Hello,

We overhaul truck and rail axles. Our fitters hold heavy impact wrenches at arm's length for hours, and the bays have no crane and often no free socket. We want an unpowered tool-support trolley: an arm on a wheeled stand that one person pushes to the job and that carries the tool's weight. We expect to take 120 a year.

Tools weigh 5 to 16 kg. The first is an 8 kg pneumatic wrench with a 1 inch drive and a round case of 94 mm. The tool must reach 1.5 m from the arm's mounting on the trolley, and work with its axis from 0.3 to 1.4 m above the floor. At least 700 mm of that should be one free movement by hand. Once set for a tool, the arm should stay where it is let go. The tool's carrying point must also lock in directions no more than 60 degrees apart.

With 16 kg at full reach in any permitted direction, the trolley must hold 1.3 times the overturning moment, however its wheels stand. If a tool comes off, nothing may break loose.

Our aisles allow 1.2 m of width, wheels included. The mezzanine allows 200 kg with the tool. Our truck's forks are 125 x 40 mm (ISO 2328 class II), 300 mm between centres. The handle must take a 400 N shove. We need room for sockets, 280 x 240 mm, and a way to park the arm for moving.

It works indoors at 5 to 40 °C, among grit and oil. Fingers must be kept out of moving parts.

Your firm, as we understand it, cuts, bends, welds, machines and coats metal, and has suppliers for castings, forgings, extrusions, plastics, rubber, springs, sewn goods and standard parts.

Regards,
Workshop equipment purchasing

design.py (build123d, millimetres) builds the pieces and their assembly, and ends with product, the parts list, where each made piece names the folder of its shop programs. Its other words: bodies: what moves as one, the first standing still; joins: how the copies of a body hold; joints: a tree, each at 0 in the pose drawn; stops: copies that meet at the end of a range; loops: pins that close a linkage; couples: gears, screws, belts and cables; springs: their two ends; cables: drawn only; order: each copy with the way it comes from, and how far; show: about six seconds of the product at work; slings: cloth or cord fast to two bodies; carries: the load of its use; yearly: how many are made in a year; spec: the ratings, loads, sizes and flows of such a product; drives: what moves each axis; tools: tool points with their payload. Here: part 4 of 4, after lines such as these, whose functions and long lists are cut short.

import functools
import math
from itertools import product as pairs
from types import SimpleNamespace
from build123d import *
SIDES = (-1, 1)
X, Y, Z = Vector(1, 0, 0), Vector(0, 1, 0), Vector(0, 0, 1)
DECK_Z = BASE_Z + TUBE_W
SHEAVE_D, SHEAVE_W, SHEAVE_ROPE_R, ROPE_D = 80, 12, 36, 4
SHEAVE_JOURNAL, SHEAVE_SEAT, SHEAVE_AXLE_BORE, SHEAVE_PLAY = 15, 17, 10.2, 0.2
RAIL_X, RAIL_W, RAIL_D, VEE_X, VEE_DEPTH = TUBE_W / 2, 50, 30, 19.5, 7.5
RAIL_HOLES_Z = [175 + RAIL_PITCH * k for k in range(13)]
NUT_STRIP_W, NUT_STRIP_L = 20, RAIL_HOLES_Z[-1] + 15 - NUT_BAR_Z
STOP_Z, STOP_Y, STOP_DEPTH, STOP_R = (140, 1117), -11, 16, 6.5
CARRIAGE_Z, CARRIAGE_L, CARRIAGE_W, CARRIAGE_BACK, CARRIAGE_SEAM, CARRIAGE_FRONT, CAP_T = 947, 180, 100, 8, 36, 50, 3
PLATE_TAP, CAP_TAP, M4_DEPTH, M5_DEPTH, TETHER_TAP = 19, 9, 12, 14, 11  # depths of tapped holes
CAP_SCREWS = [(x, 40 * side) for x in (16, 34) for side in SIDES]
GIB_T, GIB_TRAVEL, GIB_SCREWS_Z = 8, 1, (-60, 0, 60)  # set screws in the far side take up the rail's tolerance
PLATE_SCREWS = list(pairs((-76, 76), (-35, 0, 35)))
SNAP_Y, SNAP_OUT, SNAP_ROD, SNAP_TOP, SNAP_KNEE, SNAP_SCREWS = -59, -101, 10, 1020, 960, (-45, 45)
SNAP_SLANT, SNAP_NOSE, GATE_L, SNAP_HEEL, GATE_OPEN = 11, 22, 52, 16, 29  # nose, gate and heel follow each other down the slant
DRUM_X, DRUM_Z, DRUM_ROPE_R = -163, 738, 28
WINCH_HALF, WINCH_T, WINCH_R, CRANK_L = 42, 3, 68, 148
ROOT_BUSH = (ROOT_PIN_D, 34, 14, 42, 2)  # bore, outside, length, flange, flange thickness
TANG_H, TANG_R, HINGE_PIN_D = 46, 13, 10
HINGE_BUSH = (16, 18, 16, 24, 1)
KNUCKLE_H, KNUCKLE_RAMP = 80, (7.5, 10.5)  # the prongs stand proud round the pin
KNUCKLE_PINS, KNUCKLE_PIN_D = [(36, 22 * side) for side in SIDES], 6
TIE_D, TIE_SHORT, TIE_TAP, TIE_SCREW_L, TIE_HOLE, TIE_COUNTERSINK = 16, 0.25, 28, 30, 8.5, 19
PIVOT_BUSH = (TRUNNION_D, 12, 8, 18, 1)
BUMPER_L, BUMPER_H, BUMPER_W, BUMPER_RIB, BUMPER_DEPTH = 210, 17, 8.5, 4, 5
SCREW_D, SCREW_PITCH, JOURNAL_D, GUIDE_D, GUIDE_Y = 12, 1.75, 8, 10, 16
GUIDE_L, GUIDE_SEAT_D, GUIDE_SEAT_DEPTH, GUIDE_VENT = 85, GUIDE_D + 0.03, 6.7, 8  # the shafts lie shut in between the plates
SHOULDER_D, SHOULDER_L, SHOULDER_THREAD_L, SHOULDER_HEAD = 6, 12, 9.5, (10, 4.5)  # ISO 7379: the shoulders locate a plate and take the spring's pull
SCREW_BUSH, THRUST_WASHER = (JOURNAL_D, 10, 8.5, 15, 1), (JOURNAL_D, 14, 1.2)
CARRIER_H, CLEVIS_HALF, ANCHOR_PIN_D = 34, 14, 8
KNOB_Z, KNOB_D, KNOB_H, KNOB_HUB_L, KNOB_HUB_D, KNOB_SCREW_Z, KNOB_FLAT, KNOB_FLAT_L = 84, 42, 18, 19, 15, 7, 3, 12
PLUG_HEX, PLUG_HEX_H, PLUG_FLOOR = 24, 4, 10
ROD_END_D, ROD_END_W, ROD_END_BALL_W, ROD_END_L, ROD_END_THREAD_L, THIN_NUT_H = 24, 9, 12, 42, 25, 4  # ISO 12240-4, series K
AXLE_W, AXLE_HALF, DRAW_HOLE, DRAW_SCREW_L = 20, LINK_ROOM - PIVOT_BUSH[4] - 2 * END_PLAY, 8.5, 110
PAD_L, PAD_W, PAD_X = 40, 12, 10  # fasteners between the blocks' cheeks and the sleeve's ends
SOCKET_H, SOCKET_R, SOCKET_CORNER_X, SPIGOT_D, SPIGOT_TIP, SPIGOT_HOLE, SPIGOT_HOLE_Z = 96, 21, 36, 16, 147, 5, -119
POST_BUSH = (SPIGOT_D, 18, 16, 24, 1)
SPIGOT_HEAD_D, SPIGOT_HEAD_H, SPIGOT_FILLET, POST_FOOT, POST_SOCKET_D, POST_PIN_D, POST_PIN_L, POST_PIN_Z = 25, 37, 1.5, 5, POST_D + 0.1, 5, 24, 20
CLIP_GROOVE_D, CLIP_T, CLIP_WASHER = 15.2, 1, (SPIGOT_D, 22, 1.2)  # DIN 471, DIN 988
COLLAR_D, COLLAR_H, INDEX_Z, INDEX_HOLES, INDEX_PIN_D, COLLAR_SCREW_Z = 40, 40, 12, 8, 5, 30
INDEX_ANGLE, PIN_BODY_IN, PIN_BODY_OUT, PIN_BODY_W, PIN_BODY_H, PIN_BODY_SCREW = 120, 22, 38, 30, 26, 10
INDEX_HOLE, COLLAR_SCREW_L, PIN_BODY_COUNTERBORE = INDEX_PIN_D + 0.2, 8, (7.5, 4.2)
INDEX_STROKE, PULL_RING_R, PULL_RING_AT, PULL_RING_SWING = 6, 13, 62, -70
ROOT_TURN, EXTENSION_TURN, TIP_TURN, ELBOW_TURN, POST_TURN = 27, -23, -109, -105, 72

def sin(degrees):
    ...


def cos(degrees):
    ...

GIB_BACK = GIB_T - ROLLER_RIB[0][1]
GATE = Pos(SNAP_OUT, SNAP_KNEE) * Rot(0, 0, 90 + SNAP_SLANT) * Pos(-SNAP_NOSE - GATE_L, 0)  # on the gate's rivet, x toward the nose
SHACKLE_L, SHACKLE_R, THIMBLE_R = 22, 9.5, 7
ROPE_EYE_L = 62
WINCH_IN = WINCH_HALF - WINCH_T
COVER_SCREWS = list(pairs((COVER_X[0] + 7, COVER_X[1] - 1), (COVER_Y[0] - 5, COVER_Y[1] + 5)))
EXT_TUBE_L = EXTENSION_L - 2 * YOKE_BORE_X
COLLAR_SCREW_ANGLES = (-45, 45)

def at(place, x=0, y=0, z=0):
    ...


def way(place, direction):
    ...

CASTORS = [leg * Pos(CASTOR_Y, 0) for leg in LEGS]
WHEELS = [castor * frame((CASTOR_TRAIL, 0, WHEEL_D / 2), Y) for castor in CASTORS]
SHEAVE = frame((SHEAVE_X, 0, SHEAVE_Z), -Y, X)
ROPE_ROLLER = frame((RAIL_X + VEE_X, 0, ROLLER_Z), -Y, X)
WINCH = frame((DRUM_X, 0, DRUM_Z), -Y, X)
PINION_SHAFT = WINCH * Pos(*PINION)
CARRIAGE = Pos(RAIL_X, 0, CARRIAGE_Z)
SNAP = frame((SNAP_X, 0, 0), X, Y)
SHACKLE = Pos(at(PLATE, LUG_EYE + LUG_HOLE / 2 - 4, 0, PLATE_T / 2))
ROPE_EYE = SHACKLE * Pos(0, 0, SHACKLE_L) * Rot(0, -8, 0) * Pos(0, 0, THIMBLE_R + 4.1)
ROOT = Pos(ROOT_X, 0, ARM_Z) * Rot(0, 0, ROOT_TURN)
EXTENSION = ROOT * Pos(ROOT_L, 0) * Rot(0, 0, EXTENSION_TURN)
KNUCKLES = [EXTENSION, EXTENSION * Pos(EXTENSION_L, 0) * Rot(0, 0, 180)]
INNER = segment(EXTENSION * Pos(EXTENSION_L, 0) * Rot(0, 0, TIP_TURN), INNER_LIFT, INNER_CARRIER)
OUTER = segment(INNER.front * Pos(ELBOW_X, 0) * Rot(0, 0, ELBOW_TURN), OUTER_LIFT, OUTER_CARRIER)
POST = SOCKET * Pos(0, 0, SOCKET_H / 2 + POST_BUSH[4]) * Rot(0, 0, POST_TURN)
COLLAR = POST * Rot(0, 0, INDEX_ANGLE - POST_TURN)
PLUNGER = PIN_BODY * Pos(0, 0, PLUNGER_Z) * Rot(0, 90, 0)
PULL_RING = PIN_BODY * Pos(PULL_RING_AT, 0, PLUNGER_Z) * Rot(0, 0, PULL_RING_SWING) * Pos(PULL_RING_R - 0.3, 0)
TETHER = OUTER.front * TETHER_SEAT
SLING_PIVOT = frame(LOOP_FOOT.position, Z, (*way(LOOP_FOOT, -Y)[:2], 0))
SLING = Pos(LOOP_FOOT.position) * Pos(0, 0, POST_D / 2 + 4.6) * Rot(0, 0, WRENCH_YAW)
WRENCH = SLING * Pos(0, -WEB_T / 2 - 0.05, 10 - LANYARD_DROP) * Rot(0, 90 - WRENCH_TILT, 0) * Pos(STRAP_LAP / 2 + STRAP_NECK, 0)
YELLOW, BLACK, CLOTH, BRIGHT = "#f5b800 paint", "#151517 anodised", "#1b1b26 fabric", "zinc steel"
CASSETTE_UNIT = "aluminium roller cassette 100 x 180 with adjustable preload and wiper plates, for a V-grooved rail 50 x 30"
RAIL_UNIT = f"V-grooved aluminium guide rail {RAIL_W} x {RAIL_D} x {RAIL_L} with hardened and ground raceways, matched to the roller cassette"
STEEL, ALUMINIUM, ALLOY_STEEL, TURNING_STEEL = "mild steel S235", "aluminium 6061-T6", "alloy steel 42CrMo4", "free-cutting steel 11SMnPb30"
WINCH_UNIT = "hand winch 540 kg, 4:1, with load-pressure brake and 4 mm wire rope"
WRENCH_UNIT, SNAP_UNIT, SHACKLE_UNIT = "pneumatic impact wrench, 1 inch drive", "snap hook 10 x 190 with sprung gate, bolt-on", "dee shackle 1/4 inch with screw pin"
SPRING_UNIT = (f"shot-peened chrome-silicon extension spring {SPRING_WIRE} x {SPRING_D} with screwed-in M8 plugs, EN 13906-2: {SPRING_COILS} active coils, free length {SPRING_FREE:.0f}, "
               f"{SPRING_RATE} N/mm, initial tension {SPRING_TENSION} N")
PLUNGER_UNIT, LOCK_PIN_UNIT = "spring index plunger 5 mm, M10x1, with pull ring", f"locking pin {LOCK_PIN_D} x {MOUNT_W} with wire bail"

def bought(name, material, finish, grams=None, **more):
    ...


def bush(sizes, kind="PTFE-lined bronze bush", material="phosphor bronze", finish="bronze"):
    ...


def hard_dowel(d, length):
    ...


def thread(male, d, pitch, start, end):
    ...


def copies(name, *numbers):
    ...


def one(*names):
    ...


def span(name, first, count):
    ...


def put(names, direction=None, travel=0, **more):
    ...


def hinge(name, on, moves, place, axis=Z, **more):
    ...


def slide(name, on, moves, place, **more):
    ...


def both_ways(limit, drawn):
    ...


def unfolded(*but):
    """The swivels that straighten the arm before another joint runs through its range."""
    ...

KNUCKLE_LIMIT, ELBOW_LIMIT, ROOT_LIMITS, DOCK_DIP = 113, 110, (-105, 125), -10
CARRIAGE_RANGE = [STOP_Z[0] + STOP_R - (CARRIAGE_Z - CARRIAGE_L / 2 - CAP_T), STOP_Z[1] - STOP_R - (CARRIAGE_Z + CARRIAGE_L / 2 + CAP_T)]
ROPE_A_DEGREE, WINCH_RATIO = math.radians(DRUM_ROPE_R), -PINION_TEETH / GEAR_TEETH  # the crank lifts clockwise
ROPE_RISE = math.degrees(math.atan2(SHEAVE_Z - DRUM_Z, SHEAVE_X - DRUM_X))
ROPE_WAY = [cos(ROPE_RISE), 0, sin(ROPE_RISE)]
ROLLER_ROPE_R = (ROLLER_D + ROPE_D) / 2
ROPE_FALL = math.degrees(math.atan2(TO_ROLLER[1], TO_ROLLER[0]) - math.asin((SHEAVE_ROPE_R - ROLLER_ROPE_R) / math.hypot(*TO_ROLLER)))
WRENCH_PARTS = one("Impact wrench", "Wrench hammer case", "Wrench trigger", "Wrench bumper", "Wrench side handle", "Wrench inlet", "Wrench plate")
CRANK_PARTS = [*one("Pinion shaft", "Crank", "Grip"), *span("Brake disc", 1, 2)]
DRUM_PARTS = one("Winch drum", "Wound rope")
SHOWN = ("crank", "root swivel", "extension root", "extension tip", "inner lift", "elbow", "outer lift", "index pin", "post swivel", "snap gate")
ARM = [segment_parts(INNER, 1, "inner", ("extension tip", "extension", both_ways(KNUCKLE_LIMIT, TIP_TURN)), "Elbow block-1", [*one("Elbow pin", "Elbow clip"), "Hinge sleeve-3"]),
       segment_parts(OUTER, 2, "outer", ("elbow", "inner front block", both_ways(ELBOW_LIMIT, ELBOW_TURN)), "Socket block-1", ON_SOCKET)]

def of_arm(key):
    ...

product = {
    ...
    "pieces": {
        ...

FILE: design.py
        "Rail": bought(RAIL_UNIT, "aluminium 6063-T6", "aluminium", threads=[thread(False, 8, 1.25, (RAIL_D, STOP_Y, z - DECK_Z), (RAIL_D - STOP_DEPTH, STOP_Y, z - DECK_Z)) for z in STOP_Z]),
        "Raceway": bought(RAIL_UNIT, "bearing steel 100Cr6", "blackened steel"),
        "Carriage": bought(CASSETTE_UNIT, "aluminium 6063-T6", "aluminium", threads=[
            *[thread(False, 8, 1.25, (CARRIAGE_FRONT, y, z), (CARRIAGE_FRONT - PLATE_TAP, y, z)) for z, y in PLATE_SCREWS],
            *[thread(False, 4, 0.7, (x, y, side * CARRIAGE_L / 2), (x, y, side * (CARRIAGE_L / 2 - CAP_TAP))) for x, y in CAP_SCREWS for side in SIDES],
            *[thread(False, 6, 1, (VEE_X, CARRIAGE_W / 2, z), (VEE_X, GIB_BACK + GIB_TRAVEL, z)) for z in GIB_SCREWS_Z]]),
        "Carriage gib": bought(CASSETTE_UNIT, "aluminium 6063-T6", "aluminium"),
        "Gib screw": bought("self-locking set screw M6 x 12 with nylon patch, DIN 267-28", ALLOY_STEEL, "blackened steel", threads=[thread(True, 6, 1, (0, 0, 0), (0, 0, -12))]),
        "End cap": bought(CASSETTE_UNIT, "aluminium 5052-H32", "dark grey paint"),
        "Winch frame": bought(WINCH_UNIT, STEEL, YELLOW, threads=[thread(False, 5, 0.8, (*p, WINCH_HALF), (*p, WINCH_IN)) for p in COVER_SCREWS]),
        **{name: bought(WINCH_UNIT, STEEL, YELLOW) for name in ("Gear guard", "Brake cover")},
        **{name: bought(WINCH_UNIT, STEEL, BRIGHT) for name in ("Drum axle", "Ratchet wheel", "Pawl", "Crank")},
        "Cover screw": bought(WINCH_UNIT, STEEL, BRIGHT, threads=[thread(True, 5, 0.8, (0, 0, 0), (0, 0, -4.2))]),
        "Pinion shaft": bought(WINCH_UNIT, STEEL, BRIGHT, threads=[thread(True, 10, 1.5, (0, 0, 71), (0, 0, 85))]),
        "Winch drum": bought(WINCH_UNIT, STEEL, YELLOW, 950),
        "Wound rope": bought(WINCH_UNIT, STEEL, BRIGHT, 260),
        "Brake disc": bought(WINCH_UNIT, "phenolic laminate", "#5a4632 plastic"),
        "Grip": bought(WINCH_UNIT, "PP", "black plastic"),
        "Snap hook": bought(SNAP_UNIT, "stainless steel 316", "stainless steel", threads=[thread(False, 5, 0.8, (SNAP_Y, CARRIAGE_Z + z, -5), (SNAP_Y, CARRIAGE_Z + z, 5)) for z in SNAP_SCREWS]),
        "Snap gate": bought(SNAP_UNIT, "stainless steel 316", "stainless steel"),
        "Shackle": bought(SHACKLE_UNIT, STEEL, BRIGHT, threads=[thread(False, 8, 1.25, (3.5 - SHACKLE_R, 0, 0), (-3.5 - SHACKLE_R, 0, 0))]),
        "Shackle pin": bought(SHACKLE_UNIT, STEEL, YELLOW, threads=[thread(True, 8, 1.25, (4.5 - SHACKLE_R, 0, 0), (-3.5 - SHACKLE_R, 0, 0))]),
        "Rope eye": bought("thimble and ferrule for 4 mm wire rope", STEEL, BRIGHT),
        "Root bush": bush(ROOT_BUSH), "Screw bush": bush(SCREW_BUSH), "Post bush": bush(POST_BUSH), "Pivot bush": bush(PIVOT_BUSH), "Axle bush": bush(PIVOT_BUSH),
        "Hinge bush": bush(HINGE_BUSH, "steel bush with woven PTFE lining for 180 MPa,", STEEL, "steel"),
        "Sheave bush": bought(f"PTFE-lined bronze bush {SHEAVE_JOURNAL} x {SHEAVE_SEAT} x {SHEAVE_W}, ISO 3547", "phosphor bronze", "bronze"),
        "Locking pin": bought(LOCK_PIN_UNIT, STEEL, BRIGHT), "Locking bail": bought(LOCK_PIN_UNIT, "spring steel", BRIGHT, flexible=True),
        "Hinge pin": bought(f"heavy-duty ball-lock pin {HINGE_PIN_D} x {KNUCKLE_H}", "stainless steel 420", "stainless steel"),
        "Knuckle pin": hard_dowel(KNUCKLE_PIN_D, 26), "Guide shaft": hard_dowel(GUIDE_D, GUIDE_L), "Anchor pin": hard_dowel(ANCHOR_PIN_D, 2 * CLEVIS_HALF),
        "Post pin": bought(f"spring pin {POST_PIN_D} x {POST_PIN_L}, ISO 8752", "stainless spring steel 301", "stainless steel"),
        "Post clip": bought(f"circlip {SPIGOT_D} x {CLIP_T}, DIN 471", "spring steel", "blackened steel"),
        "Post washer": bought("hardened support washer 16 x 22 x 1.2, DIN 988", "spring steel", "steel"),
        "Thrust washer": bought("hardened support washer 8 x 14 x 1.2, DIN 988", "spring steel", "steel"),
        "Bearing plate screw": bought(f"shoulder screw {SHOULDER_D} x {SHOULDER_L}, M5, ISO 7379", ALLOY_STEEL, "blackened steel",
                                      threads=[thread(True, 5, 0.8, (0, 0, -SHOULDER_L), (0, 0, -SHOULDER_L - SHOULDER_THREAD_L))]),
        "Rod end": bought("PTFE-lined rod end 8, M8 male, ISO 12240-4 K, 10 kN", "steel C45", BRIGHT, threads=[thread(True, 8, 1.25, (0, 0, ROD_END_L - ROD_END_THREAD_L), (0, 0, ROD_END_L))]),
        **{name: bought(SPRING_UNIT, "spring steel", "blackened steel", 1180) for name in ("Inner spring", "Outer spring")},
        "Spring plug": bought(SPRING_UNIT, "steel C45", BRIGHT, threads=[thread(False, 8, 1.25, (0, 0, -PLUG_HEX_H), (0, 0, PLUG_FLOOR))]),
        "Bumper": bought(f"polyurethane buffer strip {BUMPER_W} x {BUMPER_H} with push-in rib, 90 Shore A, {BUMPER_L} long", "TPU", "black rubber"),
        "Sleeve pad": bought(f"self-adhesive foam-backed hook-and-loop pad {PAD_W} x {PAD_L}, both halves", "fabric", CLOTH),
        "Knob": bought("lobed knob 42 with brass bush, 8 mm bore and set screw thread", "PA6-GF30", "#26262a plastic", threads=[thread(False, 5, 0.8, (JOURNAL_D / 2, 0, KNOB_SCREW_Z), (17, 0, KNOB_SCREW_Z))]),
        "Plunger body": bought(PLUNGER_UNIT, STEEL, "blackened steel", threads=[thread(True, 10, 1, (0, 0, PIN_BODY_IN), (0, 0, PIN_BODY_OUT))]),
        "Plunger pin": bought(PLUNGER_UNIT, "stainless steel 420", "stainless steel"),
        "Pull ring": bought(PLUNGER_UNIT, "stainless steel 304", "stainless steel"),
        "Buckle": bought("cam buckle for 25 mm webbing", "zinc", "#2a4f9a paint"),
        "Impact wrench": bought(WRENCH_UNIT, "aluminium A380", "#c4bcb6 paint", 3400, prop=True),
        "Wrench hammer case": bought(WRENCH_UNIT, "cast steel", "#c4bcb6 paint", 4200, prop=True),
        **{name: bought(WRENCH_UNIT, "rubber", "#3a3230 plastic", prop=True) for name in ("Wrench bumper", "Wrench side handle")},
        **{name: bought(WRENCH_UNIT, STEEL, "blackened steel", prop=True) for name in ("Wrench inlet", "Wrench plate", "Wrench trigger")},
        # The shackle's pin and all screws without a lock nut or patch go in with thread locker
        **{name: {"bought": size} for name, size in {
            "Castor bolt": "ISO4017 M12x120", "Castor washer": "ISO7089 M12", "Castor nut": "ISO7040 M12",
            "Foot bolt": "ISO4017 M10x25", "Sheave bolt": "ISO4017 M10x70", "M10 washer": "ISO7089 M10", "Sheave nut": "ISO7040 M10", "Crank nut": "ISO7040 M10",
            "Rail screw": "ISO4762 M8x35", "Stop screw": "ISO4762 M8x12", "Winch bolt": "ISO4017 M8x25", "Winch washer": "ISO7089 M8", "Winch nut": "ISO7040 M8",
            "End cap screw": "ISO7380 M4x10", "Plate screw": "ISO7380 M8x20", "Snap hook screw": "ISO7380 M5x16", "Roller pin": "ISO2338 4x36", "Elbow clip": "DIN6799 8",
            "Trunnion screw": "ISO7380 M4x10", "Rod end nut": "ISO4035 M8", "Draw screw": f"ISO4017 M8x{DRAW_SCREW_L}",
            "Knob screw": "ISO4026 M5x12", "Pin body screw": "ISO4762 M4x30", "Dock ring screw": "ISO7380 M5x16", "Tether screw": "ISO7380 M5x12", "Tie screw": f"ISO10642 M8x{TIE_SCREW_L}"}.items()},
        "Collar screw": {"bought": f"ISO4026 M6x{COLLAR_SCREW_L}", "finish": "stainless steel"},
    },
    "bodies": {
        "frame": one("Spine"),
        **{f"castor fork {k}": [f"Castor fork-{k}", f"Castor pedal-{k}"] for k in range(1, 5)},
        **{f"castor wheel {k}": [f"Wheel centre-{k}", f"Tyre-{k}"] for k in range(1, 5)},
        "crank": [*CRANK_PARTS, "Crank nut-1"],
        "drum": DRUM_PARTS,
        "sheave": one("Sheave", "Sheave bush"),
        "rope roller": one("Rope roller"),
        "carriage": [*one("Carriage", "Carriage gib", "Carriage plate", "Mount block", "Locking pin", "Locking bail", "Snap hook"), *span("End cap", 1, 2), *span("Gib screw", 1, 3),
                     *span("End cap screw", 1, 8), *span("Plate screw", 1, 6), *span("Root bush", 1, 2), *span("Snap hook screw", 1, 2)],
        "snap gate": one("Snap gate"),
        "shackle": one("Shackle", "Shackle pin", "Rope eye"),
        "root link": [*one("Root link", "Root pin"), *span("Hinge bush", 1, 2)],
        # Hinge pins and sleeves go in dry, so that they stay with the fork and the lined bushes do the sliding
        "extension": [*span("Knuckle", 1, 2), *span("Yoke", 1, 2), *span("Knuckle pin", 1, 4), *span("Extension tube", 1, 2), *span("Tie bar", 1, 2), *span("Tie screw", 1, 4),
                      *span("Hinge pin", 1, 2), *span("Hinge sleeve", 1, 2)],
        **ARM[0].bodies, **ARM[1].bodies,
        "index pin": one("Plunger pin", "Pull ring"),
        "pull tab": one("Pull tab"),
        "hook post": [*one("Hook post", "Spigot", "Post pin", "Post washer", "Post clip", "Index collar"), *span("Collar screw", 1, 2)],
        "sling": [*one("Lanyard", "Daisy loops", "Tool strap", "Buckle strap", "Buckle"), *WRENCH_PARTS],
    },
    "joins": [
        # MIG fillet and butt welds
        *[[f"Leg centre-{k}", "Spine-1", "weld"] for k in (1, 2)],
        *[[f"Leg slope-{k}", other, "weld"] for k in range(1, 5) for other in (f"Leg centre-{(k + 1) // 2}", f"Leg end-{k}")],
        *[[piece, "Spine-1", "weld"] for piece in (*span("Fork pocket", 1, 2), *span("Gusset", 1, 4), "Peg plate-1")],
        *[[f"Gusset-{k}", f"Leg centre-{(k + 1) // 2}", "weld"] for k in range(1, 5)],
        *[[f"Peg-{k}", "Peg plate-1" if k < 3 else "Hanger-1", "weld"] for k in range(1, 5)],
        *[[piece, "Tray post-1", "weld"] for piece in one("Hanger", "Near handle arm", "Far handle arm")],
        *[[arm, piece, "weld"] for arm in one("Near handle arm", "Far handle arm") for piece in one("Tray", "Push bar", "Cross rib")],
        *[[piece, "Mast-1", "weld"] for piece in one("Lifting eye", "Stand-off tube", "Nut strip", "Mast cap")],
        ["Winch plate-1", "Stand-off tube-1", "weld"], ["Mount block-1", "Carriage plate-1", "weld"],
        *[[f"Nut bar-{k}", "Mast-1" if k < 3 else "Tray post-1", "weld"] for k in range(1, 5)],
        ["Gear guard-1", "Winch frame-1", "weld"], ["Pawl-1", "Winch frame-1", "press"],
        ["Mat-1", "Tray-1", "rests"],
        ["Weight shell-1", "Fork pocket-1", "rests"], ["Weight shell-1", "Fork pocket-2", "rests"], ["Weight shell-2", "Hanger-1", "rests"], ["Weight shell-3", "Weight shell-2", "rests"],
        ["Sheave bush-1", "Sheave-1", "press"], ["Roller pin-1", "Rail-1", "press"],
        *[[f"Root bush-{k}", "Mount block-1", "press"] for k in (1, 2)],
        ["Locking bail-1", "Locking pin-1", "crimp"], ["Locking bail-1", "Mount block-1", "snap"],  # one eye is closed under the pin's head, the other sprung round the block and over its tip
        ["Rope eye-1", "Shackle-1", "linked"],
        ["Root pin-1", "Root link-1", "press"],
        *[[f"Hinge bush-{k}", "Root link-1", "press"] for k in (1, 2)],
        *[[f"Knuckle pin-{k}", f"Knuckle-{(k + 1) // 2}", "press"] for k in range(1, 5)],
        *[[f"Extension tube-{k}", f"Yoke-{j}", "glue"] for k in (1, 2) for j in (1, 2)],  # toughened structural epoxy on bare, grit-blasted faces; the tie bars take the pull
        *[[f"Hinge pin-{k}", f"Knuckle-{k}", "snap"] for k in (1, 2)],  # they catch by their balls, which a button lets in
        *of_arm("joins"),
        ["Elbow clip-1", "Elbow pin-1", "snap"],
        *[[f"Post bush-{k}", "Socket block-1", "press"] for k in (1, 2)],
        ["Hook post-1", "Spigot-1", "glue"], *[["Post pin-1", piece, "press"] for piece in one("Spigot", "Hook post")],  # retaining compound takes up the play; the pin holds
        ["Post clip-1", "Spigot-1", "snap"],
        *[[piece, "Lanyard-1", "sew"] for piece in one("Daisy loops", "Tool strap", "Buckle strap")], ["Buckle strap-1", "Buckle-1", "tie"],
    ],
    "joints": [
        *[hinge(f"castor swivel {k}", "frame", f"castor fork {k}", place) for k, place in enumerate(CASTORS, 1)],
        *[hinge(f"castor wheel {k}", f"castor fork {k}", f"castor wheel {k}", place) for k, place in enumerate(WHEELS, 1)],
        hinge("crank", "frame", "crank", PINION_SHAFT, range=sorted(z / ROPE_A_DEGREE / WINCH_RATIO for z in CARRIAGE_RANGE), holds_by=["Brake disc-1", "Ratchet wheel-1"]),
        hinge("drum", "frame", "drum", WINCH),
        hinge("sheave", "frame", "sheave", SHEAVE),
        hinge("rope roller", "frame", "rope roller", ROPE_ROLLER),
        slide("carriage", "frame", "carriage", CARRIAGE, range=CARRIAGE_RANGE),
        hinge("snap gate", "carriage", "snap gate", SNAP * GATE, -Z, range=[0, GATE_OPEN], after=unfolded()),
        hinge("shackle", "carriage", "shackle", SHACKLE, X, slack=True),
        hinge("root swivel", "carriage", "root link", ROOT, range=[limit - ROOT_TURN for limit in ROOT_LIMITS], after=unfolded("root swivel")),
        hinge("extension root", "root link", "extension", EXTENSION, range=both_ways(KNUCKLE_LIMIT, EXTENSION_TURN), after=unfolded("extension root")),
        *of_arm("joints"),
        slide("index pin", "outer front block", "index pin", PLUNGER, range=[0, INDEX_STROKE]),
        {**hinge("pull tab", "index pin", "pull tab", PULL_RING * Pos(0, 0, -PULL_RING_R), X, slack=True), "type": "ball"},
        hinge("post swivel", "outer front block", "hook post", POST, after={**unfolded(), "outer lift": 55, "index pin": INDEX_STROKE}),
        {**hinge("sling", "hook post", "sling", SLING_PIVOT, X, slack=True), "type": "ball"},
    ],
    "loops": of_arm("loops"),
    "couples": [
        {"follows": "drum", "drive": "crank", "ratio": WINCH_RATIO, "between": ["Winch drum-1", "Pinion shaft-1"]},
        {"follows": "carriage", "drive": "drum", "ratio": ROPE_A_DEGREE, "drum": "Winch drum-1", "cable": True},
        *of_arm("couples"),
    ],
    "stops": [
        {"joint": "carriage", "at": CARRIAGE_RANGE[0], "between": ["End cap-2", "Stop screw-1"]},
        {"joint": "carriage", "at": CARRIAGE_RANGE[1], "between": ["End cap-1", "Stop screw-2"]},
        *of_arm("stops"),
    ],
    "springs": of_arm("springs"),
    "slings": of_arm("slings"),
    "drives": [],  # every axis is moved by hand
    # No supply and no electrics: the only cable is the winch rope, from the drum over sheave and roller to the shackle
    "cables": [{"d": ROPE_D, "finish": BRIGHT, "through": [
        ["drum", at(WINCH * Rot(0, 0, ROPE_RISE), y=DRUM_ROPE_R + ROPE_D / 2), ROPE_WAY],
        ["frame", at(WINCH * Rot(0, 0, ROPE_RISE), WINCH_R, DRUM_ROPE_R + ROPE_D / 2), ROPE_WAY],
        *[["frame", at(SHEAVE * Rot(0, 0, angle), y=SHEAVE_ROPE_R), [cos(angle), 0, sin(angle)]] for angle in (ROPE_RISE, ROPE_RISE / 2, 0, ROPE_FALL / 2, ROPE_FALL)],
        ["frame", at(ROPE_ROLLER * Rot(0, 0, ROPE_FALL - 4), y=ROLLER_ROPE_R), [cos(ROPE_FALL - 4), 0, sin(ROPE_FALL - 4)]],
        ["carriage", at(ROPE_EYE, z=ROPE_EYE_L + ROPE_D), way(ROPE_EYE, -Z)],
        ["shackle", at(ROPE_EYE, z=ROPE_EYE_L), way(ROPE_EYE, -Z)]]}],
    "order": [
        put("Spine-1"), put("Leg centre-1", X, 30), put("Leg centre-2", -X, 30), put(span("Leg slope", 1, 4), Z, 60), put(copies("Leg end", 1, 3), -Y, 60), put(copies("Leg end", 2, 4), Y, 60),
        put(copies("Gusset", 1, 3), Z, 90), put(copies("Gusset", 2, 4), Z, 90), put([*span("Fork pocket", 1, 2), "Peg plate-1"], Z, 30), put(span("Peg", 1, 2), Z, 30),
        {"group": "tray post", "steps": [put("Tray post-1"), put(span("Nut bar", 3, 2), -Z, 140), put("Hanger-1", -X, 30), put(span("Peg", 3, 2), Z, 30), put("Near handle arm-1", -Y, 30), put("Far handle arm-1", Y, 30),
                                         put("Push bar-1", Z, 60), put("Cross rib-1", X, 30), put("Tray-1", Z, 30)]},
        {"group": "mast", "steps": [put("Mast-1"), put("Nut strip-1", -Z, NUT_STRIP_L + 20), put(span("Nut bar", 1, 2), -Z, 140), put("Mast cap-1", Z, 10), put(one("Lifting eye", "Stand-off tube"), -X, 30), put("Winch plate-1", -X, 30)]},
        {"group": "carriage plate", "steps": [put("Carriage plate-1"), put("Mount block-1", X, 30), put("Root bush-1", Z, 20), put("Root bush-2", -Z, 20),
                                              put(one("Snap hook", "Snap gate"), X, 30), put(span("Snap hook screw", 1, 2), -X, 20)]},
        put("@tray post", Z, 150), put("@mast", Z, 150),
        {"group": "sheave", "steps": [put("Sheave-1"), put("Sheave bush-1", -Y, 15)]},
        put("@sheave", X, 70), put("Sheave axle-1", -Y, 55), put("Sheave spacer-1", Y, 25), put("M10 washer-13", -Y, 10), put("Sheave bolt-1", -Y, 75), put("M10 washer-14", Y, 22), put("Sheave nut-1", Y, 20),
        *[put(span(piece, first, 6), path=[[0, side * out, 0], [0, 0, 200]]) for first, side in zip((1, 7), SIDES) for piece, out in (("M10 washer", 5), ("Foot bolt", 28))],
        *[put([f"{piece}-{k}" for piece in ("Castor head", "Castor fork", "Castor pedal", "Wheel centre", "Tyre")], way(place, X), 100) for k, place in enumerate(CASTORS, 1)],
        *[put(f"Castor sleeve-{k}", way(place, X), 45) for k, place in enumerate(CASTORS, 1)],
        *[put(f"Castor nut-{k}", path=[[0, 0, -5], [60 * v for v in way(place, -X)]]) for k, place in enumerate(CASTORS, 1)],
        put(span("Castor washer", 1, 4), Z, 10), put(span("Castor bolt", 1, 4), Z, 125),
        *[step for k in (1, 2, 3) for step in ({"group": f"weight {k}", "steps": [put(f"Weight shell-{k}"), put(f"Ballast-{k}", in_place="poured")]}, put(f"@weight {k}", Z, 260))],
        {"group": "rail", "steps": [put(["Rail-1", *span("Raceway", 1, 4)]), put("Rope roller-1", X, 25), put("Roller pin-1", -Y, 45)]},
        put("Mat-1", Z, 40), put("@rail", X, 30), put(span("Rail screw", 1, len(RAIL_HOLES_Z)), X, 50), put("Stop screw-1", X, 15),
        {"group": "carriage", "steps": [put([*one("Carriage", "Carriage gib"), *span("End cap", 1, 2)]), put(span("End cap screw", 1, 4), Z, 12), put(span("End cap screw", 5, 4), -Z, 12)]},
        put("@carriage", Z, 500), put(span("Gib screw", 1, 3), Y, 20), put("Stop screw-2", X, 15), put("@carriage plate", X, 30), put(span("Plate screw", 1, 6), X, 22),
        put([*one("Winch frame", "Drum axle", "Gear guard", "Brake cover", "Ratchet wheel", "Pawl"), *span("Cover screw", 1, 4), *CRANK_PARTS, *DRUM_PARTS], -X, 40), put("Crank nut-1", -Y, 20),
        put(copies("Winch bolt", 1, 3), path=[[-26, 0, 0], [0, 0, -150]]), put(copies("Winch bolt", 2, 4), path=[[-26, 0, 0], [0, -12, 0], [0, 0, 130]]), put(span("Winch washer", 1, 4), X, 18), put(span("Winch nut", 1, 4), X, 16),
        {"group": "root link", "steps": [put("Root link-1"), put("Root pin-1", -Z, 55), put("Hinge bush-2", -Z, 20), put("Hinge sleeve-1", Z, 50), put("Hinge bush-1", Z, 20)]},
        {"group": "extension", "steps": [put("Yoke-1"), put(span("Tie bar", 1, 2), way(EXTENSION, X), 40), put(span("Tie screw", 1, 2), way(EXTENSION, -X), 35),
                                         put(span("Extension tube", 1, 2), way(EXTENSION, X), EXT_TUBE_L + 5), put("Yoke-2", way(EXTENSION, X), 40), put(span("Tie screw", 3, 2), way(EXTENSION, X), 35),
                                         *[step for k, place in enumerate(KNUCKLES, 1) for step in (put(f"Knuckle-{k}", way(place, -X), 40), put(span("Knuckle pin", 2 * k - 1, 2), way(place, -Y), 30))]]},
        *of_arm("order"),
        put("@root link", Z, 90), put(one("Locking pin", "Locking bail"), -Y, 70), put("Shackle-1", Z, 30), put("Shackle pin-1", X, 30), put("Rope eye-1", in_place="threaded"),
        put("@extension", way(ROOT, X), 40), put("Hinge pin-1", Z, 95),
        put("@inner segment", way(EXTENSION, X), 40), put("Hinge pin-2", Z, 95), put("@outer segment", way(INNER.front, X), 60), put("Elbow pin-1", Z, 85), put("Elbow clip-1", way(OUTER.hinge, -X), 14),
        put("Post bush-1", Z, 20), put("Post bush-2", -Z, 20), put("Tether plate-1", Z, 140), put(span("Tether screw", 1, 2), way(TETHER, Z), 13),
        put("Dock ring-1", path=[[0, 0, -46], [0, -120, 0]], aside={"Snap gate-1": [10, 24, 0]}), put(span("Dock ring screw", 1, 2), -Z, 18), put("Pin body-1", Z, 30), put(span("Pin body screw", 1, 2), Z, 32),
        {"group": "hook post", "steps": [put("Hook post-1"), put("Index collar-1", -Z, 45), put("Spigot-1", -Z, 45), put("Post pin-1", way(POST, -Y), 30, aside={"Index collar-1": [0, 0, COLLAR_H]}),
                                         *[put(f"Collar screw-{k}", way(COLLAR * Rot(0, 0, angle), X), 12) for k, angle in enumerate(COLLAR_SCREW_ANGLES, 1)]]},
        put("@hook post", Z, 160), put("Post washer-1", -Z, 55), put("Post clip-1", -Z, 55), put(one("Plunger body", "Plunger pin", "Pull ring"), way(PLUNGER, Z), 30), put("Pull tab-1", in_place="threaded"),
        put("Lanyard-1", in_place="threaded"), put("Daisy loops-1", way(SLING, -Y), 20), put("Buckle strap-1", way(WRENCH, -Y), 20), put("Buckle-1", along="Buckle strap-1"),
        put(WRENCH_PARTS, way(WRENCH, X), 150), put("Tool strap-1", in_place="tied"),
    ],
    "show": [{"move": dict(zip(SHOWN, values)), "seconds": seconds} for seconds, *values in (
        (0.3, 0, 0, 0, 0, 0, 0, 0, 0, 0, GATE_OPEN),
        (0.4, 0, 0, 0, 0, DOCK_DIP, 0, 0, 0, 0, GATE_OPEN),
        (1.0, 0, 0, 0, 70, DOCK_DIP, 70, 0, 0, 0, 0),
        (0.7, 0, -ROOT_TURN, 10, 95, 0, 90, 0, INDEX_STROKE, 0, 0),
        (1.0, 0, -ROOT_TURN, 10, 95, 35, 90, 45, INDEX_STROKE, -POST_TURN, 0),
        (1.3, 1440, -70, 10, 95, -35, 90, -25, INDEX_STROKE, -POST_TURN, 0),
        (1.1, 0, 0, 0, 70, DOCK_DIP, 70, 0, INDEX_STROKE, 0, 0),
        (1.0, 0, 0, 0, 0, DOCK_DIP, 0, 0, 0, 0, GATE_OPEN),
        (0.4, 0, 0, 0, 0, 0, 0, 0, 0, 0, GATE_OPEN),
        (0.2, 0, 0, 0, 0, 0, 0, 0, 0, 0, 0))],
    "tools": [{"on": "Hook post-1", "at": at(SLING), "payload_kg": 16}],
    "carries": [{"on": ["Hook post-1"], "newtons": 157}],
    # The mass is an estimate: 150 kg with the ballast, and the wrench
    "spec": {"grams": 158000, "size": [None, 1050, None],
             "work": [{"drive": "crank", "by": "hand", "out": "carriage", "travel": CARRIAGE_RANGE[1] - CARRIAGE_RANGE[0], "newtons": 365}],
             "loads": [{"on": "Hook post-1", "newtons": 157, "way": [0, 0, -1], "at": at(SLING)}]},
}
